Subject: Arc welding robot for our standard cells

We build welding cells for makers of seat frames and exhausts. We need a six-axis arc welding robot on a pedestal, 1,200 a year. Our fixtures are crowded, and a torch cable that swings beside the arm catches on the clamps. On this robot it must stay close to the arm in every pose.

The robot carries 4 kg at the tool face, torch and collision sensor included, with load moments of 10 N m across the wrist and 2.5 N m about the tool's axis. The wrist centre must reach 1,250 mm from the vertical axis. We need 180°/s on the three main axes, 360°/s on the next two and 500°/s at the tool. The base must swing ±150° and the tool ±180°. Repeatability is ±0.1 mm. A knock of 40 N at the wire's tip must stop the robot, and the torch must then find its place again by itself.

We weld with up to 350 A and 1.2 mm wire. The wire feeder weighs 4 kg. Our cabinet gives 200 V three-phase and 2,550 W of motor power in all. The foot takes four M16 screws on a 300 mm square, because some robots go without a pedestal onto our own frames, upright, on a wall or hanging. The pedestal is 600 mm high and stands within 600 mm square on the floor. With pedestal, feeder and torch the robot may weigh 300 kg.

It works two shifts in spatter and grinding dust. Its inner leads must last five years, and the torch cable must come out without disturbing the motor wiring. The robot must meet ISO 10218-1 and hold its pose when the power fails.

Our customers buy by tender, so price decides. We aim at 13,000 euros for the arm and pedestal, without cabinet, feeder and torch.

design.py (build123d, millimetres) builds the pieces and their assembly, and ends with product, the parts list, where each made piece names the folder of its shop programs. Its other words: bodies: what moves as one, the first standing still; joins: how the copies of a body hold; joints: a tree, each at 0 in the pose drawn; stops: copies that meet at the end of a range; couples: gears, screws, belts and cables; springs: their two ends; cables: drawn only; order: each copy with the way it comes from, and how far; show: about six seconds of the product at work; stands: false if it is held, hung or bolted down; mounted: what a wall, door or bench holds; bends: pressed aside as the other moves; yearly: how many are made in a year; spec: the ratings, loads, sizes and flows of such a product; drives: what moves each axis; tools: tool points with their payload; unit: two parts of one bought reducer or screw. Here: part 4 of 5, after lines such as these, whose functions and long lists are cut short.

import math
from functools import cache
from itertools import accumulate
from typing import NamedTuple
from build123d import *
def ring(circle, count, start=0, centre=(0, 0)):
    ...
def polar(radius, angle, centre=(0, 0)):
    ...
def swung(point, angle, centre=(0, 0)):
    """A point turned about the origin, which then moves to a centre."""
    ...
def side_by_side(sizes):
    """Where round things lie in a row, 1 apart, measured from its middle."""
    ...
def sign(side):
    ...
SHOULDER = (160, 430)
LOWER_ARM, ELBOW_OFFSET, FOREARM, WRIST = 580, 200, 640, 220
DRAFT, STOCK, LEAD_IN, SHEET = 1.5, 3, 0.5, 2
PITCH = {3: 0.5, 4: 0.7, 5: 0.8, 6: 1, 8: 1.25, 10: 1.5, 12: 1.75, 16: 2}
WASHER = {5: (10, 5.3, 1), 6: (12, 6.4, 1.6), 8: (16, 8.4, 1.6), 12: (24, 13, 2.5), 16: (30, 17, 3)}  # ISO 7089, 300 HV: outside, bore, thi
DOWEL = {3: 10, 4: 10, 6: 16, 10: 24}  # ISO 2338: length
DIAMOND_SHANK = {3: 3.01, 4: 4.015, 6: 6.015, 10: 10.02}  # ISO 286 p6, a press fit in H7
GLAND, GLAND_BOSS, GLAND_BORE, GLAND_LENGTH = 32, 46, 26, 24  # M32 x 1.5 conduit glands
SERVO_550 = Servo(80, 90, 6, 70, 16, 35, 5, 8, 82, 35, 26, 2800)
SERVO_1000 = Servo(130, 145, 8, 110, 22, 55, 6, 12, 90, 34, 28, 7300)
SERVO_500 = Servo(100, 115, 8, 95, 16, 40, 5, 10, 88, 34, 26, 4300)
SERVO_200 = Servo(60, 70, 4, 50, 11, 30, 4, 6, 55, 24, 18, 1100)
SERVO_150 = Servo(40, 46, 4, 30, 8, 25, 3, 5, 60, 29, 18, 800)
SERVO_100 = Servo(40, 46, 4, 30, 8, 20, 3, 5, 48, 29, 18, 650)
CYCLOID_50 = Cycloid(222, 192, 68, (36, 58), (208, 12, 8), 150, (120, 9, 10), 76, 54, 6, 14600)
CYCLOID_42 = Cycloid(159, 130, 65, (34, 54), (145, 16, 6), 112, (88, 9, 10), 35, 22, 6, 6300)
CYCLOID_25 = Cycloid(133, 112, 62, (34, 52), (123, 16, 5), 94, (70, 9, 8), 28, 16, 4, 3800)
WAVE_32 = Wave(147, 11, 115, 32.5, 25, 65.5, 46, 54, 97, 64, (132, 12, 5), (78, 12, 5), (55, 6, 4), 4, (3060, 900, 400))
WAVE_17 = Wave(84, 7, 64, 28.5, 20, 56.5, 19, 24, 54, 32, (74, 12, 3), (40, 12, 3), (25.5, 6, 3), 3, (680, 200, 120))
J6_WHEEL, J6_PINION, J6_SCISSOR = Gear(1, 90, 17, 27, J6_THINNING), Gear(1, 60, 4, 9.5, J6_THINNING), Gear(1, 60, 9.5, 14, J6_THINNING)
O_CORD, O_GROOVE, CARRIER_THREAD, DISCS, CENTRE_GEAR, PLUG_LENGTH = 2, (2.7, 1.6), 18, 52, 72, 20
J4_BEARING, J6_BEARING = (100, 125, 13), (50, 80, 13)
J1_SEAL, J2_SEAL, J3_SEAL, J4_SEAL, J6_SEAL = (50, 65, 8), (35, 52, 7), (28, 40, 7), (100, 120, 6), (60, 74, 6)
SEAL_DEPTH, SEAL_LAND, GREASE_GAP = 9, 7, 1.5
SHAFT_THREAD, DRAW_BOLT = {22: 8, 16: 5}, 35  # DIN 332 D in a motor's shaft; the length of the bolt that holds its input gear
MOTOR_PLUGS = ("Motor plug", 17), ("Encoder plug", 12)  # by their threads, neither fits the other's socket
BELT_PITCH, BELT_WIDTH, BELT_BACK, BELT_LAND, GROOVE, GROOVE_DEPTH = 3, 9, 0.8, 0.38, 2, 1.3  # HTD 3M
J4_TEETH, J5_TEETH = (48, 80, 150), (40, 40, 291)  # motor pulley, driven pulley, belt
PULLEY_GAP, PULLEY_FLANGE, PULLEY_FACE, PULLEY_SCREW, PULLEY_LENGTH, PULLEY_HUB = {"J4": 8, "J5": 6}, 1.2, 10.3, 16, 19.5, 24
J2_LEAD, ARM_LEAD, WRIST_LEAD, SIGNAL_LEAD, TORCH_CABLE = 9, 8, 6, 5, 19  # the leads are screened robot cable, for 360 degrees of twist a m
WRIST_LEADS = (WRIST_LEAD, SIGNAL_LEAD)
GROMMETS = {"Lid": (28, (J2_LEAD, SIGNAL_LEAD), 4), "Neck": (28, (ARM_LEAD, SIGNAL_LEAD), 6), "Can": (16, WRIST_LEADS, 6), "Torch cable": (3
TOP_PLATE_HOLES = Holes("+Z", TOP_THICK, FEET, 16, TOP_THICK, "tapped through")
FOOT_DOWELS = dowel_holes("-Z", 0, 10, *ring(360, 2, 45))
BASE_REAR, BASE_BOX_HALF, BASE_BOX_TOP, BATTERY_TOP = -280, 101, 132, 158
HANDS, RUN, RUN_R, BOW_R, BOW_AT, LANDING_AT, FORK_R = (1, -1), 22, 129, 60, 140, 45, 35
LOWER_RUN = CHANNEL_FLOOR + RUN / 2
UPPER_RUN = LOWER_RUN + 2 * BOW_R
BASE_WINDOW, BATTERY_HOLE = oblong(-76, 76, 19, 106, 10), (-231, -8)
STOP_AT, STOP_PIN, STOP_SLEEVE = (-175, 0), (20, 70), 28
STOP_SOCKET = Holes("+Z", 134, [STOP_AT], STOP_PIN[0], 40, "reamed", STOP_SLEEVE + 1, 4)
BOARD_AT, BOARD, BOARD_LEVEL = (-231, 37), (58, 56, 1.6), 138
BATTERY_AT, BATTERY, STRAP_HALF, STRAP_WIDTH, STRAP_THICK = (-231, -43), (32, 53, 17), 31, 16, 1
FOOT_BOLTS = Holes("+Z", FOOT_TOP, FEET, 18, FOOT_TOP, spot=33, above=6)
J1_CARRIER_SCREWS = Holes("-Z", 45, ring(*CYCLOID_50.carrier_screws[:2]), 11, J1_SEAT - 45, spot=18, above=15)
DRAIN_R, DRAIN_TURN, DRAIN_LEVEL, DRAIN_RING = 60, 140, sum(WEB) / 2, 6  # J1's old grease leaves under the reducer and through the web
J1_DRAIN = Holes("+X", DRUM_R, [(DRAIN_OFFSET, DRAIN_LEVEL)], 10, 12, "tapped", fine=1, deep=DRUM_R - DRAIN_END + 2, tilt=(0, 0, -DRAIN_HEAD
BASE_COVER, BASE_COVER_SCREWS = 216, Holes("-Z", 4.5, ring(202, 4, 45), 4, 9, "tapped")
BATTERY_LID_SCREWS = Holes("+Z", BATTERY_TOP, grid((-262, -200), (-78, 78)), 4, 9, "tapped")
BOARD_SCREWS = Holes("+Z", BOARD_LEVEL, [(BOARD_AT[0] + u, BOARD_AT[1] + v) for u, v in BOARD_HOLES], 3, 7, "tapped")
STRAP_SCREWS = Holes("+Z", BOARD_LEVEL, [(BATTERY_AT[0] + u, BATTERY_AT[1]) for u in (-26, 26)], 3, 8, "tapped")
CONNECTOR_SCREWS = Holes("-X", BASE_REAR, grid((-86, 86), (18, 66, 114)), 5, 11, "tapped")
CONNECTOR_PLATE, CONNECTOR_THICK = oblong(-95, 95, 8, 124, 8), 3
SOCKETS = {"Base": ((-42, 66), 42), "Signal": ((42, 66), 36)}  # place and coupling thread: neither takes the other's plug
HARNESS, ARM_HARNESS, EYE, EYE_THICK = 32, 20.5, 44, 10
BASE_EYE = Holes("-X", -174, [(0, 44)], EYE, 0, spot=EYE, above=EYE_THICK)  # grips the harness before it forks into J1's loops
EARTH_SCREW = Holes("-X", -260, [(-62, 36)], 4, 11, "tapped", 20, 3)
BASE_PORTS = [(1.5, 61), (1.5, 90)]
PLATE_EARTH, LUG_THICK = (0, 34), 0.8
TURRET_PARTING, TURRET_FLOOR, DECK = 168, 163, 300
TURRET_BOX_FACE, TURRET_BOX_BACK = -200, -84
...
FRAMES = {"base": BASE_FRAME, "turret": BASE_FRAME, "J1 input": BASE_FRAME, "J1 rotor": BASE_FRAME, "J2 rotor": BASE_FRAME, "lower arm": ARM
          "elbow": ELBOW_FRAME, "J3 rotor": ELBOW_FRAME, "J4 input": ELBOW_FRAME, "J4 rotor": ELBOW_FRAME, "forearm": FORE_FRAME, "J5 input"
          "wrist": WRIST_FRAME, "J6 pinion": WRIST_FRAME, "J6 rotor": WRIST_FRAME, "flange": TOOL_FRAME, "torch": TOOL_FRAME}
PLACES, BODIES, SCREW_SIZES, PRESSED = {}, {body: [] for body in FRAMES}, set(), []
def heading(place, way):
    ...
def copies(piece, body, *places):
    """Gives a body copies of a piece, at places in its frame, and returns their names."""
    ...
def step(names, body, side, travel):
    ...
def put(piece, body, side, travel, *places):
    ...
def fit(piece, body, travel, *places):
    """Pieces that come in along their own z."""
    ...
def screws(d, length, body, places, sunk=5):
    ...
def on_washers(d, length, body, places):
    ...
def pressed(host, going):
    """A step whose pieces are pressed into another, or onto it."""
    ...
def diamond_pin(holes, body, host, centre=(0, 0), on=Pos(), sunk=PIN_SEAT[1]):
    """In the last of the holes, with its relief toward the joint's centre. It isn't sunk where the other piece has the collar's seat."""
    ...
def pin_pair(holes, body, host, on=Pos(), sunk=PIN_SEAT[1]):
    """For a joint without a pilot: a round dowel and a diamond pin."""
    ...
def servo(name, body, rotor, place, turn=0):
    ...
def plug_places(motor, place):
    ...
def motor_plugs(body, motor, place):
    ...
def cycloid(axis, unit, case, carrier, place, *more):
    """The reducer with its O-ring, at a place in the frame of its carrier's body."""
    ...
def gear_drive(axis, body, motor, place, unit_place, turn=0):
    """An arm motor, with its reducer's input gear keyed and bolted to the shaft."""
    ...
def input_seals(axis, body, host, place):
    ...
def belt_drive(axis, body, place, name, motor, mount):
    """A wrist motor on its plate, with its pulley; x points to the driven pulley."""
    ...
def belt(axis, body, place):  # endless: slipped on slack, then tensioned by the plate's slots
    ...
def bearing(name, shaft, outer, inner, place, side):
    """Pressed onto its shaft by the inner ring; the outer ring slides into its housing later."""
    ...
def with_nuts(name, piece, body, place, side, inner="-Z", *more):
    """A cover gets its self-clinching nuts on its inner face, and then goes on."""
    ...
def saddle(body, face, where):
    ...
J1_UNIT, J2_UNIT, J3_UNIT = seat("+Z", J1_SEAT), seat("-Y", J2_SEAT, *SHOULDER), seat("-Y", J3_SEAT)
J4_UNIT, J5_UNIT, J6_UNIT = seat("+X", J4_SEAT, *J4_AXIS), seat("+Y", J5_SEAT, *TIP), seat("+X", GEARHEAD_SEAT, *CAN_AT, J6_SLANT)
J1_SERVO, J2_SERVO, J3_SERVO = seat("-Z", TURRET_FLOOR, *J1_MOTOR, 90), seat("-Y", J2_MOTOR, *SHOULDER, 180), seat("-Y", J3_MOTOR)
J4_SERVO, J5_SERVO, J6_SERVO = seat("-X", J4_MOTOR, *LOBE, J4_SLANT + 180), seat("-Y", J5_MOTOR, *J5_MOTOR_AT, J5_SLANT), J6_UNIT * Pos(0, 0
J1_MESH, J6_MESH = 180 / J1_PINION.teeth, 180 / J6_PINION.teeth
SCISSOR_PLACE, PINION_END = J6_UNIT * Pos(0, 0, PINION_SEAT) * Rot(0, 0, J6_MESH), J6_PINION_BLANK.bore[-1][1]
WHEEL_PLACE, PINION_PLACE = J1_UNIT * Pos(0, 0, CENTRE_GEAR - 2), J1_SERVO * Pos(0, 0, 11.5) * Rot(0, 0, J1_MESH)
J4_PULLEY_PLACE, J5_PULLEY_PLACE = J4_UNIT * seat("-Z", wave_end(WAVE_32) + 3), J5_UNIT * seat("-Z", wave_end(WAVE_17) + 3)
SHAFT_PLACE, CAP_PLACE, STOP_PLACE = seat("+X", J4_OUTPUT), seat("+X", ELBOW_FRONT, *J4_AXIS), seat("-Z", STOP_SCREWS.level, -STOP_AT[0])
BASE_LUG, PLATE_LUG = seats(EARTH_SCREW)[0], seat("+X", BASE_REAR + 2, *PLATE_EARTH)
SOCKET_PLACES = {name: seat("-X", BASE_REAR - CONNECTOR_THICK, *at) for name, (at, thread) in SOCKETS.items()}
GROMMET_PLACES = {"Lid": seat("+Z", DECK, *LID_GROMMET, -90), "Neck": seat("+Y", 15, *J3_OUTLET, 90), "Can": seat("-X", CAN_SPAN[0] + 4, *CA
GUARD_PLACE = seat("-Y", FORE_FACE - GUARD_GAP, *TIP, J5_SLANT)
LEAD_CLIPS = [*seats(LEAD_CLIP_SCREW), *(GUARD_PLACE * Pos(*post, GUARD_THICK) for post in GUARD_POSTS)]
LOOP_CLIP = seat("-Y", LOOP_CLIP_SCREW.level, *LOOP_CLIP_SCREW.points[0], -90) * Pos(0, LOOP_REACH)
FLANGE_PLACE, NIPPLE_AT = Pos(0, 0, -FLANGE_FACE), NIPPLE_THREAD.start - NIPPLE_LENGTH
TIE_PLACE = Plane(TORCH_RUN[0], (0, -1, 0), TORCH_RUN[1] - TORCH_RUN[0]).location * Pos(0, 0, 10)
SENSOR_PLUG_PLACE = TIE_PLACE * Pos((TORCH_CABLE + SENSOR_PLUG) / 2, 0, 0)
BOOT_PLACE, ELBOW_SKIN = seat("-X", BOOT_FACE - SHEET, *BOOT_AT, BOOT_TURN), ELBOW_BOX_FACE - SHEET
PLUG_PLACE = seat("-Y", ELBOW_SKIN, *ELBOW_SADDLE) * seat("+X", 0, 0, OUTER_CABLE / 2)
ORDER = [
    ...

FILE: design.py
    {"group": "waist", "steps": [
        {"put": copies("Turret", "turret")}, pressed("Turret", put("J1 cable pipe", "turret", "-Z", 60, Pos(0, 0, PIPE_SEAT))), diamond_pin(J1_CASE_DOWEL, "turret", "Turret"),
        step(["@J1 reducer"], "turret", "-Z", 120), screws(8, 35, "turret", seats(J1_CASE_SCREWS, CYCLOID_50.flange[1] - CYCLOID_50.flange[0])),
        pressed("J1 reducer carrier", put("J1 shaft seal", "base", "-Z", 25, J1_UNIT)),
        *(s for holes in RUN_CLIP_SCREWS for s in (  # the harness is threaded through the base first, and its loops are led into the channel as the base goes on
            fit("Harness clip", "turret", 50, *[place * Pos(0, RUN_CLIP_REACH) for place in seats(holes)]), screws(5, 12, "turret", seats(holes, RUN_CLIP_WALL), 30))),
        fit("J1 stop block", "turret", 30, STOP_PLACE), screws(8, 16, "turret", seats(STOP_HOLES, on=STOP_PLACE)),
        step(["@foot"], "base", "-Z", 130), screws(10, 25, "base", seats(J1_CARRIER_SCREWS)),
        fit("Base cover", "base", 15, seat("-Z", BASE_COVER_SCREWS.level)), fit("Button screw M4x8", "base", 15, *seats(BASE_COVER_SCREWS, SHEET))]},
    step(["@waist"], "base", "+Z", 40), *(s for foot in seats(FOOT_BOLTS) for s in on_washers(16, 45, "base", [foot])),
    pressed("Base", fit("Stop pin", "base", 50, *seats(STOP_SOCKET, -STOP_SOCKET.depth))), pressed("Stop pin", fit("Stop sleeve", "base", 35, *seats(STOP_SOCKET))),
    {"group": "J1 drive", "steps": [{"put": servo("J1 motor", "turret", "J1 rotor", J1_SERVO, J1_MESH)}, fit("J1 pinion", "J1 rotor", 35, PINION_PLACE),
                                    fit("Set screw M4x6", "J1 rotor", 12, *seats(J1_PINION_SCREW, 1, PINION_PLACE))]},
    fit("Grease nipple", "turret", 15, *seats(J1_NIPPLE)),
    pressed("Base", fit("Harness bush", "base", 20, *seats(BASE_EYE, EYE_THICK))), pressed("Turret", fit("Arm harness bush", "turret", 20, *seats(TURRET_EYE, EYE_THICK))),
    step(["@J1 drive"], "turret", "+Z", 190), screws(6, 16, "turret", seats(J1_MOTOR_SCREWS, SERVO_550.flange)), *motor_plugs("turret", SERVO_550, J1_SERVO),
    # J2
    {"group": "J2 reducer", "steps": cycloid("J2", CYCLOID_42, "lower arm", "turret", J2_UNIT)},
    *input_seals("J2", "turret", "Turret", J2_UNIT), diamond_pin(J2_CARRIER_DOWEL, "turret", "Turret", SHOULDER), fit("Grease plug", "turret", 15, *seats(J2_DRAIN[1])),
    step(["@J2 reducer"], "turret", "-Y", 90), screws(10, 35, "turret", seats(J2_CARRIER_SCREWS)),
    gear_drive("J2", "turret", SERVO_1000, J2_SERVO, J2_UNIT, 180), step(["@J2 drive"], "turret", "+Y", 120), screws(8, 25, "turret", seats(J2_MOTOR_SCREWS, SERVO_1000.flange)),
    fit("Turret lid", "turret", 25, Pos(0, 0, DECK)), screws(5, 12, "turret", seats(LID_SCREWS, LID_HOLES.level)),
    fit("Washer M12", "turret", 15, *seats(LIFTING_HOLES)), fit("Lifting bolt", "turret", 25, *seats(LIFTING_HOLES, WASHER[12][2])),
    fit("Lid grommet", "turret", 15, GROMMET_PLACES["Lid"]), *motor_plugs("turret", SERVO_1000, J2_SERVO),
    {"group": "lower arm", "steps": [{"put": copies("Lower arm", "lower arm")}, *(diamond_pin(holes, "lower arm", "Lower arm", centre) for holes, centre in zip(ARM_DOWELS, ((0, 0), ARM_TOP)))]},
    step(["@lower arm"], "lower arm", "-Y", 40), *on_washers(6, 40, "lower arm", seats(J2_CASE_SCREWS)),
    # J3
    {"group": "J3 reducer", "steps": cycloid("J3", CYCLOID_25, "lower arm", "elbow", J3_UNIT)},
    {"group": "elbow", "steps": [
        {"put": copies("Elbow housing", "elbow")}, *input_seals("J3", "elbow", "Elbow housing", J3_UNIT), fit("Grease plug", "elbow", 15, *seats(J3_DRAIN[1])),
        diamond_pin(J3_CARRIER_DOWEL, "elbow", "Elbow housing"), *(diamond_pin(holes, "elbow", "Elbow housing", J4_AXIS) for holes in ELBOW_DOWELS),
        step(["@J3 reducer"], "elbow", "-Y", 90), *on_washers(8, 30, "elbow", seats(J3_CARRIER_SCREWS))]},
    step(["@elbow"], "elbow", "+Y", 40), *on_washers(5, 35, "lower arm", seats(J3_CASE_SCREWS)),
    gear_drive("J3", "elbow", SERVO_500, J3_SERVO, J3_UNIT), step(["@J3 drive"], "elbow", "+Y", 160), screws(8, 25, "elbow", seats(J3_MOTOR_SCREWS, SERVO_500.flange)),
    fit("Neck grommet", "elbow", 15, GROMMET_PLACES["Neck"]), *motor_plugs("elbow", SERVO_500, J3_SERVO),
    fit("Grease nipple", "lower arm", 15, *(seats(nipple)[0] for nipple in NIPPLES)), *(fit("Buffer", "lower arm", 20, *seats(buffer)) for buffer in BUFFERS),
    # J4
    step(copies("J4 reducer housing", "elbow", J4_UNIT) + copies("J4 reducer output", "forearm", seat("+X", J4_SEAT)) + copies("J4 wave generator", "J4 input", J4_UNIT), "elbow", "+X", 90),
    screws(5, 20, "elbow", seats(J4_CASE_SCREWS, WAVE_32.flange)),
    fit("J4 pulley", "J4 input", 80, J4_PULLEY_PLACE), screws(4, 12, "J4 input", seats(J4_PULLEY_SCREWS, on=J4_PULLEY_PLACE)),
    {"group": "J4 shaft", "steps": [
        {"put": copies("J4 shaft", "forearm", SHAFT_PLACE)}, bearing("J4 bearing", "J4 shaft", "elbow", "forearm", CAP_PLACE * Pos(0, 0, -5), "+X"),
        *(diamond_pin(holes, "forearm", "J4 shaft", on=SHAFT_PLACE) for holes in SHAFT_DOWELS),
        pressed("J4 shaft", put("J4 sleeve", "forearm", "-X", 40, SHAFT_PLACE * seat("-Z", 27)))]},
    step(["@J4 shaft"], "forearm", "+X", 120), screws(5, 20, "forearm", seats(J4_SHAFT_CUTS[0], on=SHAFT_PLACE)),
    {"group": "J4 cap", "steps": [{"put": copies("J4 cap", "elbow", CAP_PLACE)}, pressed("J4 cap", fit("J4 shaft seal", "elbow", 30, CAP_PLACE * seat("-Z", 15)))]},
    step(["@J4 cap"], "elbow", "+X", 40), screws(5, 16, "elbow", seats(J4_CAP_CUTS[0], on=CAP_PLACE)),
    belt_drive("J4", "elbow", J4_SERVO, "Wrist motor", SERVO_200, "Motor plate"), step(["@J4 drive"], "elbow", "-X", 160),
    screws(4, 12, "elbow", seats(J4_PLATE_SCREWS, PLATE_THICK)), belt("J4", "elbow", J4_SERVO),
    put("J4 belt guard", "elbow", "-X", 50), fit("Button screw M4x8", "elbow", 30, *seats(J4_GUARD_SCREWS, GUARD_THICK)), fit("Guard bush", "elbow", 30, seat("-X", J4_GUARD_SCREWS.level, *J4_AXIS)),
    fit("J4 motor cover", "elbow", 30, seat("+X", ELBOW_FRONT)), screws(4, 10, "elbow", seats(LOBE_SCREWS, SHEET)), fit("Button screw M4x6", "elbow", 12, *seats(ACCESSORY_SCREWS)),
    put("Forearm", "forearm", "+X", 20), screws(6, 25, "forearm", seats(ROOT_SCREWS)),
    pressed("Forearm", fit("Root bush", "forearm", 20, seat("+X", ROOT + 5))), pressed("Forearm", fit("Throat bush", "forearm", 100, seat("+X", THROAT_AT))),
    pressed("Throat bush", pressed("Root bush", put("Torch cable guide", "forearm", "-X", 280, seat("+X", GUIDE_SPAN[0])))),
    # J5
    *(put(name, "forearm", "-Y", 100, *[seat("+X", *pair[k]) for pair in ROOT_PLUGS]) for k, name in reversed([*enumerate(LEAD_PLUGS)])), diamond_pin(J5_CASE_DOWEL, "forearm", "Forearm", TIP),
    step(copies("J5 reducer housing", "forearm", J5_UNIT) + copies("J5 reducer output", "wrist", seat("+Y", J5_SEAT)) + copies("J5 wave generator", "J5 input", J5_UNIT), "forearm", "+Y", 60),
    screws(3, 14, "forearm", seats(J5_CASE_SCREWS, WAVE_17.flange)),
    fit("J5 pulley", "J5 input", 25, J5_PULLEY_PLACE), screws(3, 12, "J5 input", seats(J5_PULLEY_SCREWS, on=J5_PULLEY_PLACE)),
    belt_drive("J5", "forearm", J5_SERVO, "J5 motor", SERVO_150, "J5 motor plate"), step(["@J5 drive"], "forearm", "-Y", 130),
    screws(4, 12, "forearm", seats(J5_PLATE_SCREWS, PLATE_THICK)), belt("J5", "forearm", J5_SERVO),
    fit("Guard spacer", "forearm", 10, *seats(GUARD_SCREWS)), fit("J5 belt guard", "forearm", 15, GUARD_PLACE), fit("Lead clip", "forearm", 45, LEAD_CLIPS[0]), fit("Lead guide", "forearm", 15, *LEAD_CLIPS[1:]),
    fit("Button screw M4x8", "forearm", 45, LEAD_CLIPS[0] * Pos(0, 0, 1)), screws(4, 12, "forearm", [clip * Pos(0, 0, 1) for clip in LEAD_CLIPS[1:]]),
    # J6
    {"group": "J6 cover", "steps": [{"put": copies("J6 gear cover", "wrist")}, pressed("J6 gear cover", fit("J6 shaft seal", "wrist", 25, seat("-X", SEAL_SEAT[1])))]},
    {"group": "J6 scissor gear", "steps": [{"put": copies("J6 scissor gear", "J6 pinion", SCISSOR_PLACE)},
                                           pressed("J6 scissor gear", fit("Spring pin", "J6 pinion", 12, *seats(J6_SCISSOR_CUTS[0], -0.3 - SPRING_PIN[1], SCISSOR_PLACE)))]},
    {"group": "wrist", "steps": [
        {"put": copies("Wrist body", "wrist")}, pressed("Wrist body", put("J5 sleeve", "wrist", "+Y", 85, seat("-Y", WRIST_INSIDE))),
        *pin_pair(J6_DOWELS, "wrist", "Wrist body"), diamond_pin(J5_OUTPUT_DOWEL, "wrist", "Wrist body"),
        step(copies("J6 bearing outer ring", "wrist", seat("+X", J6_SEAT)) + copies("J6 bearing inner ring", "flange", FLANGE_PLACE), "wrist", "+X", 35),
        fit("J6 clamp ring", "wrist", 25, seat("+X", J6_FLOOR)), fit("Countersunk screw M3x10", "wrist", 25, *[seat("+X", J6_FLOOR + J6_CLAMP[2], *point) for point in J6_CLAMP_SCREWS.points]),
        step(copies("J6 gearhead housing", "wrist", J6_UNIT) + copies("J6 gearhead output", "J6 pinion", J6_UNIT * Rot(0, 0, J6_MESH)) + copies("J6 wave generator", "J6 rotor", J6_UNIT), "wrist", "-X", 40),
        screws(4, 12, "wrist", seats(GEARHEAD_SCREWS)),
        pressed("J6 gearhead output", fit("J6 pinion", "J6 pinion", 25, SCISSOR_PLACE)),  # it goes on warm, so the key has no play
        pressed("J6 pinion", fit("Spring pin", "J6 pinion", 15, *seats(J6_PINION_CUTS[0], -SPRING_PIN[1] / 2, SCISSOR_PLACE))),
        fit("J6 gear spring", "J6 pinion", 15, SCISSOR_PLACE * Pos(0, 0, J6_PINION.end + C_SPRING_WIRE / 2) * Rot(0, 0, C_SPRING_GAP)),
        step(["@J6 scissor gear"], "wrist", "+X", 15), fit("Pinion washer", "J6 pinion", 10, SCISSOR_PLACE * Pos(0, 0, PINION_END)),
        screws(4, 12, "J6 pinion", [SCISSOR_PLACE * Pos(0, 0, PINION_END + PINION_WASHER[2])]),
        step(servo("J6 motor", "wrist", "J6 rotor", J6_SERVO), "wrist", "-X", 30),
        screws(4, 12, "wrist", [J6_SERVO * seat("-Z", -SERVO_100.flange, *point) for point in ring(SERVO_100.circle, 4, 45)]),
        fit("Tool flange", "flange", 45, FLANGE_PLACE), put("J6 ring nut", "flange", "-Z", 15, FLANGE_PLACE),
        step(["@J6 cover"], "wrist", "+X", 30), screws(3, 20, "wrist", seats(J6_COVER_HOLES)),
        fit("Button screw M4x6", "wrist", 12, *seats(WRIST_SIDE_SCREWS)),
        put("Can gasket", "wrist", "-X", 130, J6_UNIT * Pos(0, 0, CAN_SPAN[1] - GEARHEAD_SEAT)),
        put("J6 motor can", "wrist", "-X", 130, J6_UNIT * Pos(0, 0, CAN_SPAN[0] - GEARHEAD_SEAT)),
        *[fit("Button screw M4x8", "wrist", 14, J6_UNIT * seat(side, sign(side) * CAN / 2, 0, CAN_SCREW_AT - GEARHEAD_SEAT)) for side in ("-Y", "+Y")],
        pressed("J6 motor can", fit("Can cap", "wrist", 15, seat("-X", CAN_SPAN[0], *CAN_AT))), fit("Can grommet", "wrist", 15, GROMMET_PLACES["Can"])]},
    step(["@wrist"], "wrist", "+Y", 90), screws(3, 12, "wrist", seats(J5_OUTPUT_SCREWS)), pressed("J5 sleeve", fit("J5 grommet", "wrist", 15, GROMMET_PLACES["J5"])),
    put("J6 lead tray", "wrist", "+Y", 70, seat("-Y", DUCT_JOINT)), put("J6 lead cover", "wrist", "+Y", 70), screws(3, 20, "wrist", seats(DUCT_HOLES)),
    # batteries, connectors and covers
    fit("Battery board", "base", 30, Pos(*BOARD_AT, BOARD_LEVEL)), screws(3, 8, "base", seats(BOARD_SCREWS, BOARD[2]), 25),
    fit("Battery pack", "base", 30, Pos(*BATTERY_AT, BOARD_LEVEL)), fit("Battery strap", "base", 30, Pos(*BATTERY_AT, BOARD_LEVEL)), screws(3, 8, "base", seats(STRAP_SCREWS, STRAP_THICK), 25),
    fit("Battery lid", "base", 10, Pos(0, 0, BATTERY_TOP)), screws(4, 10, "base", seats(BATTERY_LID_SCREWS, SHEET)),
    fit("Earth lug", "base", 30, BASE_LUG), screws(4, 10, "base", seats(EARTH_SCREW, LUG_THICK), 20),
    *with_nuts("Connector plate", CONNECTORS, "base", seat("+X", BASE_REAR - CONNECTOR_THICK), "-X", "+Z",
               fit("Earth lug", "base", 10, PLATE_LUG), fit("Button screw M4x6", "base", 12, PLATE_LUG * Pos(0, 0, LUG_THICK)),
               fit("Air port", "base", 20, *[seat("-X", BASE_REAR - CONNECTOR_THICK, *at) for at in BASE_PORTS]), fit("Air port nut", "base", 20, *[seat("+X", BASE_REAR, *at) for at in BASE_PORTS])),
    screws(5, 12, "base", seats(CONNECTOR_SCREWS, CONNECTOR_THICK)),
    *(s for name, place in SOCKET_PLACES.items() for s in (
        fit(f"{name} socket", "base", 25, place), screws(4, 10, "base", [place * Pos(*point, 4) for point in socket_screws(SOCKETS[name][1])]), fit(f"{name} plug", "base", 25, place))),
    fit("Conduit gland", "turret", 20, *seats(TURRET_GLAND)), fit("Conduit gland", "elbow", 20, *seats(ELBOW_GLAND)),
    *with_nuts("Turret cover", TURRET_COVER, "turret", seat("-Y", TURRET_BOX_FACE), "-Y", "-Z",
               fit("Air port", "turret", 20, seat("-Y", TURRET_BOX_FACE - SHEET, *AIR_PORT)), fit("Air port nut", "turret", 20, seat("+Y", TURRET_BOX_FACE, *AIR_PORT))),
    screws(5, 12, "turret", seats(TURRET_BOX_SCREWS, SHEET)),
    {"group": "boot", "steps": [{"put": copies("Boot plate", "turret", seat("+X", BOOT_FACE - SHEET))}, fit("Cable boot", "turret", 20, BOOT_PLACE), fit("Air port nut", "turret", 20, seat("+X", BOOT_FACE, *BOOT_AT))]},
    step(["@boot"], "turret", "-X", 20), fit("Button screw M4x8", "turret", 12, *seats(BOOT_SCREWS, SHEET)),
    fit("Conduit clip", "lower arm", 50, *[seat("-Y", CLIP_SCREWS.level, *clip) for clip in CLIPS]), screws(6, 12, "lower arm", seats(CLIP_SCREWS, CLIP_WALL), 45),
    *with_nuts("Lower arm cover", ARM_PLATE, "lower arm", seat("-Y", ARM_FACE), "-Y"), screws(5, 12, "lower arm", seats(ARM_COVER_SCREWS, SHEET)),
    fit("Loop clip", "elbow", 45, LOOP_CLIP), screws(4, 10, "elbow", seats(LOOP_CLIP_SCREW, LOOP_WALL), 35),
    *(put(name, "elbow", "-Y", 50, Pos(*at)) for name, at in sorted((plug for pair in BOX_PLUGS for plug in zip(LEAD_PLUGS, pair)), key=lambda plug: -plug[1][1])),  # the deepest first
    *with_nuts("Elbow cover", ELBOW_COVER, "elbow", seat("-Y", ELBOW_BOX_FACE), "-Y"), screws(4, 10, "elbow", seats(ELBOW_BOX_SCREWS, SHEET)),
    put("Forearm cover", "forearm", "-Y", 25), screws(4, 20, "forearm", seats(FORE_COVER_HOLES)),
    put("J4 belt cover", "elbow", "-X", 20, seat("+X", ELBOW_REAR - SHEET)), screws(4, 10, "elbow", seats(BELT_COVER_SCREWS, SHEET)),
    fit("Torch cable grommet", "elbow", 15, seat("-X", ELBOW_REAR, *J4_AXIS)), fit("Feeder lead grommet", "elbow", 15, seat("-X", ELBOW_REAR, *FEEDER_OUTLET)),
    fit("Saddle bracket", "turret", 15, seat("-Y", TURRET_BOX_FACE - SHEET)), screws(4, 10, "turret", [seat("-Y", SADDLE_FACE, *point) for point in SADDLE_SCREWS]),
    *saddle("turret", SADDLE_FACE, TURRET_SADDLE), *(s for where in ARM_SADDLES for s in saddle("lower arm", ARM_FACE - SHEET, where)),
    put("Cable plug", "elbow", "-Y", 20, PLUG_PLACE), *saddle("elbow", ELBOW_SKIN, ELBOW_SADDLE),
    fit("Bar spacer", "elbow", 20, *[seat("-Y", ELBOW_SKIN, *point) for point in bar_holes()]), fit("Cable bar", "elbow", 20, seat("-Y", ELBOW_SKIN - BAR_GAP, *CABLE_BAR_AT)),
    fit("Button screw M4x20", "elbow", 25, *[seat("-Y", ELBOW_SKIN - BAR_GAP - CABLE_BAR[2], *point) for point in bar_holes()]),

    # wire feeder
    put("Feeder bracket", "elbow", "-X", 30), screws(6, 16, "elbow", seats(BRACKET_SCREWS, SHEET + BRACKET_THICK)), *saddle("elbow", APRON_SIDE, APRON_SADDLE),
    fit("Feeder insulator", "elbow", 20, Pos(0, 0, SHELF)), put("Wire feeder", "elbow", "+Z", 30),
    fit("Insulating bush", "elbow", 20, *[seat("-Z", SHELF - BRACKET_THICK, *point) for point in FEEDER_FEET]),
    screws(6, 25, "elbow", [seat("-Z", SHELF - BRACKET_THICK - BUSH_COLLAR[1], *point) for point in FEEDER_FEET]),
    # shock sensor and torch
    {"group": "sensor mount", "steps": [
        {"put": copies("Sensor mount", "flange")}, diamond_pin(SENSOR_DOWEL, "flange", "Sensor mount"),
        *(step(copies("Shock switch", "flange", Pos(*at)) + copies("Switch plunger", "torch", Pos(*at)), "flange", "+Z", 20) for at in SWITCHES)]},  # wired on the bench; the plug goes ahead through the flange
    diamond_pin(TOOL_DOWEL, "flange", "Tool flange", on=FLANGE_PLACE), step(["@sensor mount"], "flange", "+Z", 20), screws(4, 12, "flange", seats(MOUNT_CUTS[0])),
    put("Spring seat", "flange", "+Z", 40), fit("Sensor spring", "flange", 35, Pos(0, 0, SPRING_FLOOR)),
    {"group": "torch holder", "steps": [
        {"put": copies("Torch holder", "torch")}, *(pressed("Torch holder", fit("Key pin", "torch", 15, *seats(hole, KEY_END - KEY_PIN[1] - hole.level))) for hole in KEY_HOLES)]},
    {"group": "sensor housing", "steps": [{"put": copies("Sensor housing", "flange")}, put("Seat ring", "flange", "-Z", 50)]},  # degreased; a jig holds its slots to the dowel hole while the compound cures
    step(["@torch holder"], "torch", "+Z", 20), step(["@sensor housing"], "flange", "+Z", 120), screws(5, 20, "flange", seats(SENSOR_CUTS[0])),
    pressed("Sensor housing", put("Sensor boot", "flange", "+Z", 80)), put("Torch clamp", "torch", "+Z", 60), diamond_pin(NECK_DOWEL, "torch", "Torch holder", sunk=0),
    {"group": "neck", "steps": [
        {"put": copies("Neck conductor", "torch")}, {"put": copies("Neck sleeve", "torch"), "along": "Neck conductor-1"}, {"put": copies("Torch neck", "torch"), "along": "Neck sleeve-1"},
        put("Neck collar", "torch", "-Z", 60), put("Cable nipple", "torch", "-Z", 20, Pos(0, 0, NIPPLE_THREAD.start)),
        pressed("Cable nipple", put("Nipple boot", "torch", "-Z", 35, Pos(0, 0, NIPPLE_AT)))]},
    step(["@neck"], "torch", "+Z", 85), fit("Set screw M6x16", "torch", 25, *seats(CLAMP_CUTS[0])),
    put("Sensor plug", "wrist", "+Y", 40, SENSOR_PLUG_PLACE), {"put": copies("Plug tie", "wrist", TIE_PLACE), "in_place": "tied"},
    fit("Nozzle insulator", "torch", 25, NOZZLE_PLACE), fit("Tip holder", "torch", 50, NOZZLE_PLACE),
    fit("Contact tip", "torch", 20, NOZZLE_PLACE * Pos(0, 0, 50)), fit("Gas nozzle", "torch", 90, NOZZLE_PLACE)]


# ---------------------------------------------------------------- cables
def way(body, radius, *corners):
    """Points and headings along corners in a body's frame, bent to a radius."""
    p = [Vector(c) for c in corners]
    marks = [(p[0], p[1] - p[0])]
    for a, b, c in zip(p, p[1:], p[2:]):
        start, middle, end = rounded(a, b, c, radius)
        marks += [(start, b - a), (middle, end - start), (end, c - b)]
    marks.append((p[-1], p[-1] - p[-2]))
    return [mark for at, along in marks for mark in point(body, at, along)]


def point(body, at, along):
    return [[body, (FRAMES[body] * Pos(at)).position, heading(FRAMES[body], Vector(along).normalized())]]


def strand(trunk, radius, angle):
    """One lead of a bundle, which keeps its place beside the middle line."""
    before = trunk[0][2]
    offset, out = Vector(0, radius, 0).rotate(Axis((0, 0, 0), before), angle), []
    for body, at, along in trunk:
        mitre = (before + along).normalized()
        offset, before = offset - mitre * (2 * offset.dot(mitre)), along
        out.append([body, at + offset, along])
    return out


def clipped(x, z, turn):
    return point("lower arm", (x, CLIP_SCREWS.level - CLIP_WALL - CONDUIT / 2, z), spot("Y", 0, *polar(1, turn)))


def passing(body, place, leads, start, end):
    """For each of some leads that lie side by side across a place, its way along that place's z."""
    return [way(body, 0, *((place * Pos(0, y, z)).position for z in (start, end))) for y in side_by_side(leads)]


def branch(lead, d, reach, *corners):
    """A lead that runs on out of its bundle so far, and then along corners of its own."""
    body, at, along = lead[-1]
    return lead + way(body, 3 * d, *((FRAMES[body].inverse() * Pos(at + along * k)).position for k in (0, reach)), *corners)[1:]


def upright(plug, *heights):
    """Corners over or under a plug in the elbow's box."""
    return [(*plug[:2], plug[2] + height) for height in heights]


def switch_tail(turn):
    """Corners from under a shock switch, along its slot."""
    return [(*polar(r, turn), z) for r, z in ((SWITCH_R, SWITCH_TAIL), (SWITCH_R, 1.3), (15.5, 1.3))]


def on_sensor_plug(*reaches):
    return [(SENSOR_PLUG_PLACE * Pos(0, 0, z)).position for z in reaches]


def into(body, place, reach):
    """The end of a lead in the back of a plug."""
    return point(body, (place * Pos(0, 0, reach)).position, heading(place, (0, 0, -1)))


def cable(d, *legs, finish="black rubber"):
    return {"d": d, "finish": finish, "through": [mark for leg in legs for mark in leg]}


def on_tangent(hand, angle, z, *aheads):
    """Corners on the straight that touches a J1 loop's circle at an angle from the rear."""
    return [(*swung((RUN_R, -hand * ahead), 180 - hand * angle), z) for ahead in aheads]


def in_channel(body, hand, angle, ahead, z, climb):
    """A point of a J1 loop, at an angle from the rear and so much further along the channel. A climb of 0 leads away from the rear."""
    turn, (level, up) = 180 - hand * (angle + math.degrees(ahead / RUN_R)), polar(1, climb)
    return point(body, (*polar(RUN_R, turn), z), (*polar(level, turn - 90 * hand), up))


def rolling_loop(hand):
    """Three legs: from the base's eye down to the channel's floor; round the bow and back through the turret's clips; up through its slot."""
    y, high, grip = hand * (HARNESS - ARM_HARNESS) / 2, BASE_EYE.points[0][1], (RUN_CLIP_PITCH + RUN_CLIP_WIDTH) / 2
    fork = way("base", FORK_R, (BASE_EYE.level + 1, y, high), (-149, y, high), *on_tangent(hand, LANDING_AT, LOWER_RUN, -35, 0))
    angles = range(LANDING_AT, BOW_AT, 25)
    lower = [in_channel("base", hand, angle, 0, LOWER_RUN, 0) for angle in angles]
    bow = [in_channel("base" if climb <= 90 else "turret", hand, BOW_AT, *polar(BOW_R, climb - 90, (0, LOWER_RUN + BOW_R)), climb) for climb in range(0, 181, 45)]
    upper = [in_channel("turret", hand, angle, 0, UPPER_RUN, 180) for angle in angles[:0:-1]]
    rise = in_channel("turret", hand, RUN_CLIP_AT, -grip - RISE_R, UPPER_RUN + RISE_R, 90)
    return fork[:-1], sum(lower + bow + upper, []) + way("turret", 0, *on_tangent(hand, RUN_CLIP_AT, UPPER_RUN, grip, -grip)), rise


def far_lead(in_eye, in_loop, d, reach, *corners):
    """A lead of the far loop, by its places (radius, angle) in the base's eye and beyond the fork's first bend, and on into the turret."""
    return strand(THROUGH_EYE, *in_eye) + branch(strand(FAR_LOOP, *in_loop)[4:], d, reach, *corners)


def through_j4(lead, box_plug, root_plug, tail, turn):
    """A lead from its plug in the elbow's box, round the loop and beside the torch cable's guide, to its plug in the forearm."""
    (d, (y, z)), (angle, reach, corner, behind) = lead, tail
    return cable(d, way("elbow", 0, *upright(box_plug, 0, LEAD_PLUG_LENGTH / 2)), branch(strand(J4_LOOP, 4.3, angle), d, reach, corner, *((x, y, ELBOW_OFFSET + z) for x in (behind, 80))),
                 way("forearm", 3 * d, (ROOT - 5, y, z), (turn, y, z), (turn, *root_plug[1:]), root_plug))


POWER, SIGNAL = (into("base", place, -14) for place in SOCKET_PLACES.values())
THROUGH_EYE = way("base", 0, *((BASE_EYE.level + x, *BASE_EYE.points[0]) for x in (-EYE_THICK - 4, 0)))
J1_LOOPS = [rolling_loop(hand) for hand in HANDS]
FAR_LOOP, NEAR_LOOP = (sum(legs, []) for legs in J1_LOOPS)
(OUT_OF_TURRET,), (INTO_ELBOW,) = passing("turret", *seats(TURRET_GLAND), [CONDUIT], 4, GLAND_LENGTH), passing("elbow", *seats(ELBOW_GLAND), [CONDUIT], GLAND_LENGTH, 4)
THROUGH_CONDUIT = (OUT_OF_TURRET + point("turret", (129, -178, 335), (0.92, -0.15, 1)) + point("lower arm", (19, -203, 78), (-0.1, -0.06, 1)) + point("lower arm", (6, -204, 149), (-0.22, 0.02, 1))
                   + clipped(*CLIPS[0]) + clipped(*CLIPS[1]) + point("lower arm", (-19, -195, 484), (0.14, 0.27, 1)) + point("elbow", (31, -124, 21), (0.62, 0.75, 1)) + INTO_ELBOW)
OUT_OF_SLOT = NEAR_LOOP[-1][1] - BASE_FRAME.position
UP_THE_ARM = (strand(THROUGH_EYE, (HARNESS - ARM_HARNESS) / 2, 180) + NEAR_LOOP[1:]
              + way("turret", 29, OUT_OF_SLOT, OUT_OF_SLOT + (0, 0, 30), *(spot("Y", y, *TURRET_EYE.points[0]) for y in (-76, -127)), seats(TURRET_GLAND, -42)[0].position, CONDUIT_FOOT)[1:]
              + THROUGH_CONDUIT + into("elbow", *seats(ELBOW_GLAND), -11))
J3_ENCODER, J5_POWER, J6_POWER, J4_POWER, J4_ENCODER, J6_ENCODER, J5_ENCODER, FEEDER_LEAD = (strand(UP_THE_ARM, 7.2, angle) for angle in (67, 21, 239, 289, 335, 193, 151, 109))  # round J3's power lead
# From their clip the leads of J5 and J6 make one loose turn under the box's roof, so J4 twists 0.5 m of them.
LOOP_X, LOOP_Y, LOOP_Z = (LOOP_CLIP * Pos(0, 0, LOOP_BUNDLE / 2 + LOOP_WALL)).position
J4_LOOP = way("elbow", 22.5, (LOOP_X, LOOP_Y, LOOP_Z - 3), (LOOP_X, LOOP_Y, 292), (130, -3, 282), (68, -3, 280), (68, -100, 282), (60, -100, 255), (60, -100, 245))
LOOP_TAILS = [(315, 33, (55, -62, 211), 45), (45, 25, (60, -87, 203), 50), (225, 51, (56, -75, 197), 44), (135, 45, (63, -87, 188), 44)]  # where each lies in the loop, and how it leaves it
ROUND_THE_CABLE = [(156 - 7 * k, *polar(15, LEAD_TURN + 55 * k, (0, k))) for k in range(6)]
LID_WAYS, NECK_WAYS = (passing(body, GROMMET_PLACES[name], GROMMETS[name][1], *span) for name, body, span in (("Lid", "turret", (-3, 8)), ("Neck", "elbow", (-3, 10))))
CLIP_WAYS = [passing("forearm", clip * seat("+X", 0, -LEAD_REACH, 4, 90), WRIST_LEADS, -5, 5) for clip in LEAD_CLIPS]
INTO_J5 = way("forearm", 18, (FOREARM - 18, -122.8, 0), (FOREARM + 3, -122.8, 0), (FOREARM + 3, -100, 0))
J1_PLUGS, J2_PLUGS, J3_PLUGS = ([into(body, place, PLUG_LENGTH) for place in plug_places(motor, at)] for body, motor, at in (("turret", SERVO_550, J1_SERVO), ("turret", SERVO_1000, J2_SERVO), ("elbow", SERVO_500, J3_SERVO)))
OUTER_Y = ARM_FACE - SHEET - OUTER_CABLE / 2
SHOULDER_LOOP = point("turret", (44, -232, 285), (0.3, -0.9, 1)) + point("turret", (98, -328, 400), (0, 0, 1)) + point("lower arm", (-40, -250, 140), (0.15, 0.9, 1))  # J2 at full stretch takes all of it

# Rails, all from the cabinet through the base's two plugs (power, signal); its two-channel stop circuit cuts the servo stages and drops the brakes.
#   200 V three-phase, a fused servo stage for each motor: J2 8 A (22 peak) on 1 mm2; J1 3.3 A (10) and J3 3 A (9) on 0.75 mm2; J4 1.5 A (4.5), J5 1.3 A (4) and J6 1 A (3) on 0.34 mm2.
#   The cores have thin ETFE walls: 1.7, 1.5 and 1.15 across. Each motor has a power lead and an encoder lead, whose plugs differ in size.
#   Protective earth: 2.5 mm2 from the power socket to a screw of its own on base and connector plate, and a core in each power lead to the motor's frame and its link.
#   24 V, 3 A: six brakes on the cabinet's brake outputs, a pair in each power lead; the three shock switches in series, into the stop circuit by their plug, the torch cable and the feeder lead.
#   5 V, 1 A: six serial encoders. 3.6 V from the cells, through the battery board to the signal socket, keeps their counts.
#   48 V, 3 A: the feeder's motor, from the weld interface by the feeder lead. 350 A, gas and wire: from the welder by the hanging lead, then torch cable, nipple and neck conductor.
CABLES = [
    cable(ARM_LEAD, POWER, far_lead((12, 22), (6.2, 55), ARM_LEAD, 33, (-22, 56, 207), (-25, 115, 229), (-75, 112, 229), (-75, 80, 229)), J1_PLUGS[0]),  # J1 power and brake
    cable(SIGNAL_LEAD, SIGNAL, far_lead((13.5, 52), (7.5, 115), SIGNAL_LEAD, 60, (-104, 84, 263), (-75, 100, 263), (-75, 70, 263)), J1_PLUGS[1]),  # J1 encoder
    cable(J2_LEAD, POWER, far_lead((11.5, -21), (5.7, -37), J2_LEAD, 27, (-3, 88, 205), (-3, 88, 285)), LID_WAYS[0],
          way("turret", 28, (-3, 88, 315), (-3, 88, 330), (20, 49, 430), (60, 49, 430)), J2_PLUGS[0]),  # J2 power and brake
    cable(SIGNAL_LEAD, SIGNAL, far_lead((13.5, -54), (7.5, -105), SIGNAL_LEAD, 16, (5, 88, 190), (5, 88, 285)), LID_WAYS[1],
          way("turret", 20, (5, 88, 315), (5, 88, 330), (24, 82, 430), (60, 82, 430)), J2_PLUGS[1]),  # J2 encoder
    cable(ARM_LEAD, POWER, branch(UP_THE_ARM, ARM_LEAD, 9, (82, -57, 218), (116, -42, 187), (75, -29, 107), (103, -20, 34), (103, 8, 34)), NECK_WAYS[0],
          way("elbow", 24, (103, 30, 34), (103, 45, 34), (103, 100, 0), (78, 100, 0)), J3_PLUGS[0]),  # J3 power and brake
    cable(SIGNAL_LEAD, SIGNAL, branch(J3_ENCODER, SIGNAL_LEAD, 17, (92, -39, 191), (102, -47, 151), (118, -16, 74), (110.5, -20, 34), (110.5, 8, 34)), NECK_WAYS[1],
          way("elbow", 18, (110.5, 30, 34), (110.5, 50, 34), (110.5, 133, 0), (84, 133, 0)), J3_PLUGS[1]),  # J3 encoder
    cable(SIGNAL_LEAD, SIGNAL, branch(FEEDER_LEAD, SIGNAL_LEAD, 18, (60, -60, 196), (48, 3, 174), (55, 46, 153), (55, *FEEDER_OUTLET), (-97, *FEEDER_OUTLET), (-97, 92, 160))),  # feeder lead
    *(cable(d, socket, lead, way("elbow", 0, *upright(plug, -LEAD_PLUG_LENGTH / 2, 0))) for pair, plugs in zip(((J4_POWER, J4_ENCODER), (J5_POWER, J5_ENCODER), (J6_POWER, J6_ENCODER)), BOX_PLUGS)
      for d, socket, lead, plug in zip(WRIST_LEADS, (POWER, SIGNAL), pair, plugs)),  # J4, J5 and J6: power and brake, and encoder, to their plugs in the elbow's box
    cable(WRIST_LEAD, way("elbow", 18, *upright(BOX_PLUGS[0][0], 0, 41), (128, -64, 272), (94, -65, 198), (89, -52, 184), (88, -4, 100), (126, -4, 100), (126, 55, 100))),  # on to the J4 motor
    cable(SIGNAL_LEAD, way("elbow", 15, *upright(BOX_PLUGS[0][1], 0, 38), (94, -56, 259), (105, -59, 201), (110, -55, 183), (95, -10, 90), (171, -8, 90), (171, 66, 96))),  # and its encoder
    *(through_j4(*lead) for lead in zip(J4_LEADS, sum(BOX_PLUGS[1:], []), sum(ROOT_PLUGS, []), LOOP_TAILS, (239, 247, 244, 237))),  # J5 and J6
    cable(WRIST_LEAD, way("forearm", 18, ROOT_PLUGS[0][0], (323, -72, -4), (323, -72, 32.5), (285, -72, 32.5))),  # on to the J5 motor
    cable(SIGNAL_LEAD, way("forearm", 15, ROOT_PLUGS[0][1], (322, -58, -2), (322, -58, 30), (289, -58, 30), (289, -6, 30), (281, 2, 30))),  # and its encoder
    *(cable(d, way("forearm", 0, plug, (plug[0] + LEAD_PLUG_LENGTH / 2, *plug[1:])), clips[0], point("forearm", (364, -110, -14 - 7 * k), (1, -0.8, 0.2)), *clips[1:], strand(INTO_J5, off, -90),
            way("wrist", 18, (off, -50, 0), (off, DUCT_LEVEL, 0), *((x, DUCT_LEVEL, CAN_AT[1] + off) for x in (off, 45.5))))
      for k, (d, off, plug, *clips) in enumerate(zip(WRIST_LEADS, side_by_side(WRIST_LEADS), ROOT_PLUGS[1], *CLIP_WAYS))),  # on along the belt guard and through J5, to the J6 motor and its encoder
    cable(SIGNAL_LEAD, SIGNAL, far_lead((13.5, 74), (7.5, 175), SIGNAL_LEAD, 16, (-20, 52, 190), (-17, 0, 266), (-55, -88, 260), (-55, *BOOT_AT), (BOOT_FACE + 11, *BOOT_AT))),  # on to the application cable
    *(cable(3.5, way("base", 11, *corners, (lug * Pos(12, 0, 2.2)).position), finish="#9acd32 plastic") for lug, corners in (  # protective earth, green and yellow
        (BASE_LUG, [(-269, -42, 58), (-232, -42, 58), (-232, -20, 40), (-262.2, -20, 36)]), (PLATE_LUG, [(-269, -36, 74), (-253, -36, 74), (-253, 26, 34), (-275.8, 26, 34)]))),
    cable(4, way("base", 14, (-231, 56, 146), (*BATTERY_HOLE, 146), (*BATTERY_HOLE, 100), (-236, 42, 78), (-269, 42, 78))),  # battery board to the signal socket
    cable(2, way("base", 0, (-241, -16.5, 143), (-241, 17, 143)), finish="red plastic"),  # cells to the board, plus
    cable(2, way("base", 0, (-243, -16.5, 143), (-243, 17, 143))),  # and minus
    *(cable(RUN, loop) for fork, loop, rise in J1_LOOPS), cable(CONDUIT, THROUGH_CONDUIT),  # greased braided sleeves against chafing, and the conduit
    cable(TORCH_CABLE, way("elbow", 0, (FEEDER[1] + 34, *J4_AXIS), (60, *J4_AXIS)), way("forearm", 0, (ROOT, 0, 0), (GUIDE_SPAN[1], 0, 0)), point("forearm", (470, 0, 42), (1, 0, 0.31)),
          point("wrist", (-32, 0, -52), (0.36, 0, 1)), way("wrist", 120, (75, 0, 12), (150, 0, 0), (175, 0, 0)), point("torch", (0, 0, NIPPLE_AT), (0, 0, 1))),  # coaxial torch cable
    cable(4, way("torch", NECK_R, (0, 0, NIPPLE_AT), NECK_PATH[1], on_nozzle(41)), finish="bright steel"),  # its wire liner, on to the contact tip
    *(cable(1.2, way("flange", 3.6, *switch_tail(turn + 3), *((*polar(16, turn + k), 1.3) for k in (32, 60, 88)), *switch_tail(turn + 117)[::-1])) for turn in SWITCH_TURNS[:2]),  # from one shock switch to the next
    *(cable(1.2, way("flange", 3.6, *switch_tail(LEAD_TURN + 57 * side), (*polar(15.5, LEAD_TURN + 30 * side), 1.3), *((*polar(13.5, LEAD_TURN + 3 * side), z) for z in (1.3, -4))), finish=f"{colour} plastic")
      for side, colour in ((-1, "brown"), (1, "blue"))),  # from the first and the last into their lead
    cable(SENSOR_LEAD, way("flange", 0, *((*polar(13.5, LEAD_TURN), z) for z in (-4, -15))), way("wrist", 3 * SENSOR_LEAD, (175, *polar(15, LEAD_TURN)), *ROUND_THE_CABLE, *on_sensor_plug(29, 0))),  # on to its plug
    cable(SENSOR_LEAD, way("wrist", 4 * SENSOR_LEAD, *on_sensor_plug(0, -26), (42, -8, 11))),  # and from the socket into the torch cable
    cable(OUTER_SLEEVE, SHOULDER_LOOP, finish="dark grey rubber"),
    cable(OUTER_CABLE, point("turret", (BOOT_PLACE * Pos(BOOT_LENGTH, 0, BOOT_SPOUT)).position, heading(BOOT_PLACE, (1, 0, 0))), point("turret", (-55, -245, 205), (1, 0.1, 0.03)),
          point("turret", spot("Y", SADDLE_FACE - OUTER_CABLE / 2, *TURRET_SADDLE[:2]), spot("Y", 0, *polar(1, TURRET_SADDLE[2]))), SHOULDER_LOOP,
          *(point("lower arm", (x, OUTER_Y, z), (0, 0, 1)) for x, z, turn in ARM_SADDLES), point("lower arm", (-38, -212, 545), (0.2, 0.45, 1)),
          point("elbow", (66, -117, 178), (0.5, 0, 1)), point("elbow", (104, -117, 235), (0, 0, 1)), point("elbow", (PLUG_PLACE * Pos(0, 0, -12)).position, heading(PLUG_PLACE, (0, 0, 1))), finish="dark grey rubber"),  # application cable
    cable(OUTER_CABLE, way("elbow", 45, (FEEDER[0] - 18, *J4_AXIS), (-222, *J4_AXIS), (-222, -10, 90), (-196, -10, 10)), point("base", (-337, 0, 600), (0, 0, -1)), point("base", (-306, 0, 140), (0.06, 0, -1)))]


# ---------------------------------------------------------------- pieces
def tapped(points, d, start, end, male=False, pitch=None):
    return [{"male": male, "d": d, "pitch": pitch or PITCH[d], "from": [*p, start], "to": [*p, end]} for p in points]


def bought(name, material, finish, grams, threads=(), **more):
    return {"bought": name, "material": material, "finish": finish, "grams": round(grams, 1), **({"threads": list(threads)} if threads else {}), **more}


def servo_pieces(name, motor, watts, rated, top):
    sold = f"AC servo motor 200 V {watts} W, {rated} rpm, wound for {top} rpm at most, frame {motor.frame}, with shaft seal, 24 V brake and 17-bit absolute encoder"
    sockets = [[{"male": False, "d": d, "pitch": 1, "from": [motor.frame / 2 + 3, 0, -z], "to": [motor.frame / 2 - 5, 0, -z]}] for z, (plug, d) in zip(servo_sockets(motor), MOTOR_PLUGS)] or [(), ()]
    return {f"{name} stator": bought(sold, "steel", "black paint", 0.58 * motor.grams, sockets[0]), f"{name} brake": bought(sold, "steel", "black paint", 0.2 * motor.grams, sockets[1]),
            f"{name} encoder": bought(sold, "PBT-GF30", "black plastic", 0.04 * motor.grams),
            f"{name} rotor": bought(sold, "steel", "bright steel", 0.18 * motor.grams, tapped(*shaft_thread(motor)) if motor.shaft in SHAFT_THREAD else ())}


def cycloid_pieces(axis, unit, sold):
    case = () if unit is CYCLOID_50 else tapped(ring(*unit.case_screws[:2]), unit.case_screws[2], *unit.flange[::-1])
    gear = tapped(WHEEL_SCREWS.points, 4, CENTRE_GEAR, CENTRE_GEAR - 9) if unit is CYCLOID_50 else ()
    return {f"{axis} reducer case": bought(sold, "alloy steel", "grey steel", 0.57 * unit.grams, case),
            f"{axis} reducer carrier": bought(sold, "alloy steel", "bright steel", 0.38 * unit.grams, tapped(ring(*unit.carrier_screws[:2]), unit.carrier_screws[2], 0, CARRIER_THREAD)),
            f"{axis} reducer input gear": bought(sold, "alloy steel", "blackened steel", 0.05 * unit.grams, gear),
            f"{axis} O-ring": {"bought": f"ORING {unit.pilot - 2 * O_GROOVE[1]:g}x{O_CORD}"}}


def wave_pieces(axis, unit, sold):
    output, end = unit.output_screws, wave_end(unit)
    return {f"{axis} reducer housing": bought(sold, "alloy steel", "grey steel", unit.grams[0]),
            f"{axis} reducer output": bought(sold, "bearing steel", "bright steel", unit.grams[1], tapped(ring(*output[:2]), output[2], unit.out, unit.out - 1.7 * output[2])),
            f"{axis} wave generator": bought(sold, "alloy steel", "bright steel", unit.grams[2], tapped(ring(*unit.input_screws[:2]), unit.input_screws[2], end, end + 5))}


def bearing_pieces(name, size, grams):
    return {f"{name} {part} ring": bought("thin section bearing {} x {} x {}, radial, sealed, normal clearance".format(*size), "bearing steel", "ground steel", grams / 2) for part in ("outer", "inner")}


CREAM, PEDESTAL_PAINT, IRON, CAST_ALUMINIUM, ALUMINIUM = "#e9e7d6 paint", "#d9d7d6 paint", "cast iron", "aluminium A356", "aluminium 6061-T6"
SHEET_ALUMINIUM, LAMINATE = "aluminium 5052-H32", "phenolic laminate"
MADE = {
    ("mild steel S235", PEDESTAL_PAINT): ["Floor plate", "Column plate", "Top plate"],
    (IRON, CREAM): ["Base", "Turret"],
    (CAST_ALUMINIUM, CREAM): ["Turret lid", "Lower arm", "Elbow housing", "Forearm", "Forearm cover", "Wrist body", "J6 gear cover", "J6 lead cover"],
    ("steel DC01", CREAM): ["Battery lid", "Turret cover", "Boot plate"], (SHEET_ALUMINIUM, CREAM): ["Lower arm cover", "Elbow cover", "J4 belt cover", "J4 motor cover", "Cable bar", "Feeder bracket", "Saddle bracket", "J6 lead tray"],
    ("steel DC01", "zinc steel"): ["Battery strap", "Connector plate", "Base cover"], (SHEET_ALUMINIUM, "aluminium"): ["J4 belt guard", "J5 belt guard"],
    ("mild steel S235", "zinc steel"): ["Motor plate", "J5 motor plate", "J1 cable pipe"], ("steel C45", "blackened steel"): ["J1 stop block", "J6 clamp ring", "J6 ring nut"],
    ("alloy steel 42CrMo4", "bright steel"): ["J1 wheel", "J1 pinion", "J4 shaft", "Tool flange", "J6 pinion", "J6 scissor gear", "Seat ring"],
    (ALUMINIUM, CREAM): ["J4 cap", "J6 motor can", "Can cap"], (ALUMINIUM, "#17171a paint"): ["Sensor housing", "Torch clamp"],
    (ALUMINIUM, "aluminium"): ["J4 pulley", "J5 pulley", "J4 sleeve", "J5 sleeve", "Torch cable guide", "Torch holder"],
    (LAMINATE, "#5a2a20 plastic"): ["Feeder insulator", "Spring seat"], (LAMINATE, "black plastic"): ["Sensor mount"],
    ("spring steel", "blackened steel"): ["Sensor spring", "J6 gear spring"], ("stainless steel 304", "stainless steel"): ["Torch neck", "Neck collar"],
    ("brass C360", "brass"): ["Tip holder"], ("copper", "nickel"): ["Gas nozzle"], ("copper", "copper"): ["Neck conductor"], ("FR4", "green plastic"): ["Battery board"]}
FINE_THREADS = {name: [{"male": t.male, "d": t.d, "pitch": t.pitch, "from": (place * Pos(0, 0, t.start)).position, "to": (place * Pos(0, 0, t.end)).position} for place, threads in ends for t in threads] for name, *ends in (
    ("Neck conductor", (NOZZLE_PLACE, CONDUCTOR_THREADS), (Pos(), [NIPPLE_THREAD])), ("Nozzle insulator", (Pos(), INSULATOR_THREADS)),
    ("Tip holder", (Pos(), [TIP_HOLDER_THREAD])), ("Gas nozzle", (Pos(), [NOZZLE_THREAD])), ("Tool flange", (Pos(), [FLANGE_THREAD])), ("J6 ring nut", (Pos(), [NUT_THREAD])))}
GEARHEAD_NAME, SWITCH_NAME = "strain wave gearbox, size 11, 30 to 1, 2.2 N m, shaft output", "plunger switch M5x0.5 with lock nut, opens at 0.5 mm, stroke 10 mm, 24 V 0.1 A, normally closed"
PLUG_NAMES = {"Base": "circular connector, shell 28, 37 poles, 500 V 23 A", "Signal": "circular connector, shell 24, 61 poles, 250 V 5 A"}
PIECES = {
    **{name: {"folder": name.lower().replace(" ", "_"), "material": material, "finish": finish, **({"threads": FINE_THREADS[name]} if name in FINE_THREADS else {})}
       for (material, finish), names in MADE.items() for name in names},
    **servo_pieces("J1 motor", SERVO_550, 550, 3000, 5000), **servo_pieces("J2 motor", SERVO_1000, 1000, 2000, 5000), **servo_pieces("J3 motor", SERVO_500, 500, 3000, 5000),
    **servo_pieces("Wrist motor", SERVO_200, 200, 3000, 6000), **servo_pieces("J5 motor", SERVO_150, 150, 3000, 6000), **servo_pieces("J6 motor", SERVO_100, 100, 3000, 6000),
    **cycloid_pieces("J1", CYCLOID_50, "cycloidal reducer, hollow size 50, 32.5 to 1, 490 N m, with main bearings"),
    **cycloid_pieces("J2", CYCLOID_42, "cycloidal reducer, size 42, 125 to 1, 412 N m, with main bearings"),
    **cycloid_pieces("J3", CYCLOID_25, "cycloidal reducer, size 25, 125 to 1, 245 N m, with main bearings"),
    **wave_pieces("J4", WAVE_32, f"strain wave reducer, large-bore unit 32, 50 to 1, 76 N m, bore {WAVE_32.bore}, non-contact input seals"),
    **wave_pieces("J5", WAVE_17, f"strain wave reducer, hollow unit 17, 80 to 1, 22 N m, bore {WAVE_17.bore}, non-contact input seals"),
    "J6 gearhead housing": bought(GEARHEAD_NAME, "aluminium 6061", "aluminium", 170, tapped(ring(38, 4, 45), 4, 0, -8) + tapped(ring(SERVO_100.circle, 4, 45), 4, -GEARHEAD[3], 8 - GEARHEAD[3])
                                  + [{"male": False, "d": 4, "pitch": PITCH[4], "from": [0, s * 28.9, CAN_SCREW_AT - GEARHEAD_SEAT], "to": [0, s * 21, CAN_SCREW_AT - GEARHEAD_SEAT]} for s in (-1, 1)]),
    "J6 gearhead output": bought(GEARHEAD_NAME, "alloy steel", "bright steel", 50, tapped([(0, 0)], 4, GEARHEAD[5], GEARHEAD[5] - 10)),
    "J6 wave generator": bought(GEARHEAD_NAME, "alloy steel", "bright steel", 40),
    **bearing_pieces("J4 bearing", J4_BEARING, 310),
    **{f"J6 bearing {part} ring": bought("crossed roller bearing {} x {} x {}, split outer ring, 20.9 kN, sealed, preloaded".format(*J6_BEARING), "bearing steel", "ground steel", grams) for part, grams in (("outer", 157), ("inner", 113))},

    **{f"{axis} shaft seal": bought("rotary shaft seal {} x {} x {}, type A, {}".format(*size, rubber), "rubber", "black rubber", size[1] / 3)
       for axis, size, rubber in (("J1", J1_SEAL, "nbr"), ("J2", J2_SEAL, "fkm"), ("J3", J3_SEAL, "fkm"), ("J4", J4_SEAL, "nbr"), ("J6", J6_SEAL, "nbr"))},
    **{f"{axis} carrier O-ring": {"bought": f"ORING {seal[1] + 2 * SEAL_LAND}x{O_CORD}"} for axis, seal in (("J2", J2_SEAL), ("J3", J3_SEAL))},
    **{name: bought(f"taper screw plug DIN906 M{d}x1, steel, hexagon socket {d // 2}", "steel", "blackened steel", d * d / 26, tapped([(0, 0)], d, 0, -8, True, 1))
       for name, d in (("Grease plug", J2_DRAIN[1].d), ("Drain plug", J1_DRAIN.d))},
    "Drain O-ring": {"bought": f"ORING {DRAIN_RING}x{O_CORD}"},
    **{f"{axis} motor pulley": bought(f"timing pulley HTD 3M, {teeth[0]} teeth, 9 mm belt, bore {motor.shaft}, keyway", "aluminium 6061", "aluminium", teeth[0] ** 2 / 38,
                                      [{"male": False, "d": 4, "pitch": PITCH[4], "from": [0, PULLEY_HUB / 2, PULLEY_SCREW], "to": [0, motor.shaft / 2, PULLEY_SCREW]}])
       for axis, teeth, motor in (("J4", J4_TEETH, SERVO_200), ("J5", J5_TEETH, SERVO_150))},
    **{f"{axis} belt": bought(f"timing belt round-tooth 3 mm, 9 wide, endless, {teeth * BELT_PITCH} long, {teeth} teeth", "rubber", "black rubber", 0.06 * teeth, flexible=True) for axis, teeth in (("J4", J4_TEETH[2]), ("J5", J5_TEETH[2]))},
    **{f"Screw M{d}x{length}": {"bought": f"ISO4762 M{d}x{length}", "finish": "zinc steel" if d == TOP_PLATE_HOLES.d else "blackened steel"} for d, length in sorted(SCREW_SIZES)},
    **{f"Button screw M4x{length}": {"bought": f"ISO7380 M4x{length}", "finish": "blackened steel"} for length in (6, 8, 20)},
    **{f"Set screw {size}": {"bought": f"ISO4026 {size}"} for size in ("M4x6", "M6x16")}, **{f"Dowel {d}x{DOWEL[d]}": {"bought": f"ISO2338 {d}x{DOWEL[d]}"} for d in (J6_DOWELS.d, FOOT_DOWELS.d)},
    **{f"Diamond pin {d}x{length}": bought(f"diamond locating pin {d} x {length}, with collar, shank {DIAMOND_SHANK[d]}, hardened steel", "bearing steel", "ground steel", d * d * length / 210) for d, length in DOWEL.items()},
    **{f"Washer M{d}": {"bought": f"ISO7089 M{d}"} for d in WASHER}, "Clinch nut M4": {"bought": "CLINCH M4"},
    "Lifting bolt": {"bought": f"ISO4017 M{LIFTING_HOLES.d}x{LIFTING_BOLT}", "finish": "zinc steel"}, "Air port nut": {"bought": "ISO4035 M16x1.5"},
    "Air port": bought("bulkhead union M16x1.5 with blanking plug", "brass", "brass", 30, tapped([(0, 0)], 16, 0, -12, True, 1.5)),
    "Stop pin": {"bought": "ISO2338 {}x{}".format(*STOP_PIN)}, "Stop sleeve": bought(f"urethane sleeve {STOP_PIN[0]} x {STOP_SLEEVE} x 30, 90 Shore A", "rubber", "black rubber", 11),
    "Key pin": bought("hardened dowel pin {} m6 x {}, steel, ISO 8734".format(*KEY_PIN), "bearing steel", "ground steel", 3.5),
    "Spring pin": bought("slotted spring pin {} x {}, steel, ISO 8752".format(*SPRING_PIN), "spring steel", "blackened steel", 0.5),
    "Pinion washer": bought("wide washer {1} x {0} x {2}".format(*PINION_WASHER), "steel", "zinc steel", 5.6), "Countersunk screw M3x10": {"bought": "ISO10642 M3x10", "finish": "blackened steel"},
    "Grease nipple": bought("grease nipple DIN 71412 A M6", "steel", "zinc steel", 3, tapped([(0, 0)], 6, 0, -5, True)),
    "Buffer": bought("urethane buffer 30 x 22 with M8 stud", "rubber", "#d9c24a plastic", 28, tapped([(0, 0)], 8, 0, -11, True)),
    **{f"{name} grommet": bought(f"split rubber grommet, hole {hole}, bore {' and '.join(map(str, bores))}, wall {wall}", "rubber", "black rubber", hole / 8) for name, (hole, bores, wall) in GROMMETS.items()},
    "J5 grommet": bought("split rubber grommet for a tube of bore 15, two ways, 6 and 5", "rubber", "black rubber", 1.5),
    "Throat bush": bought(f"rubber cable bush {THROAT}, bore {GUIDE}", "rubber", "black rubber", 40), "Root bush": bought(f"split rubber cable insert {ROOT_PILOT}, five ways", "rubber", "black rubber", 14),
    "Can gasket": bought("rubber sealing ring 58 x 63 x 5.5, nbr", "rubber", "dark grey rubber", 3), "Sensor boot": bought("rubber dust boot 66 to 62, 31 long, silicone", "rubber", "black rubber", 14),
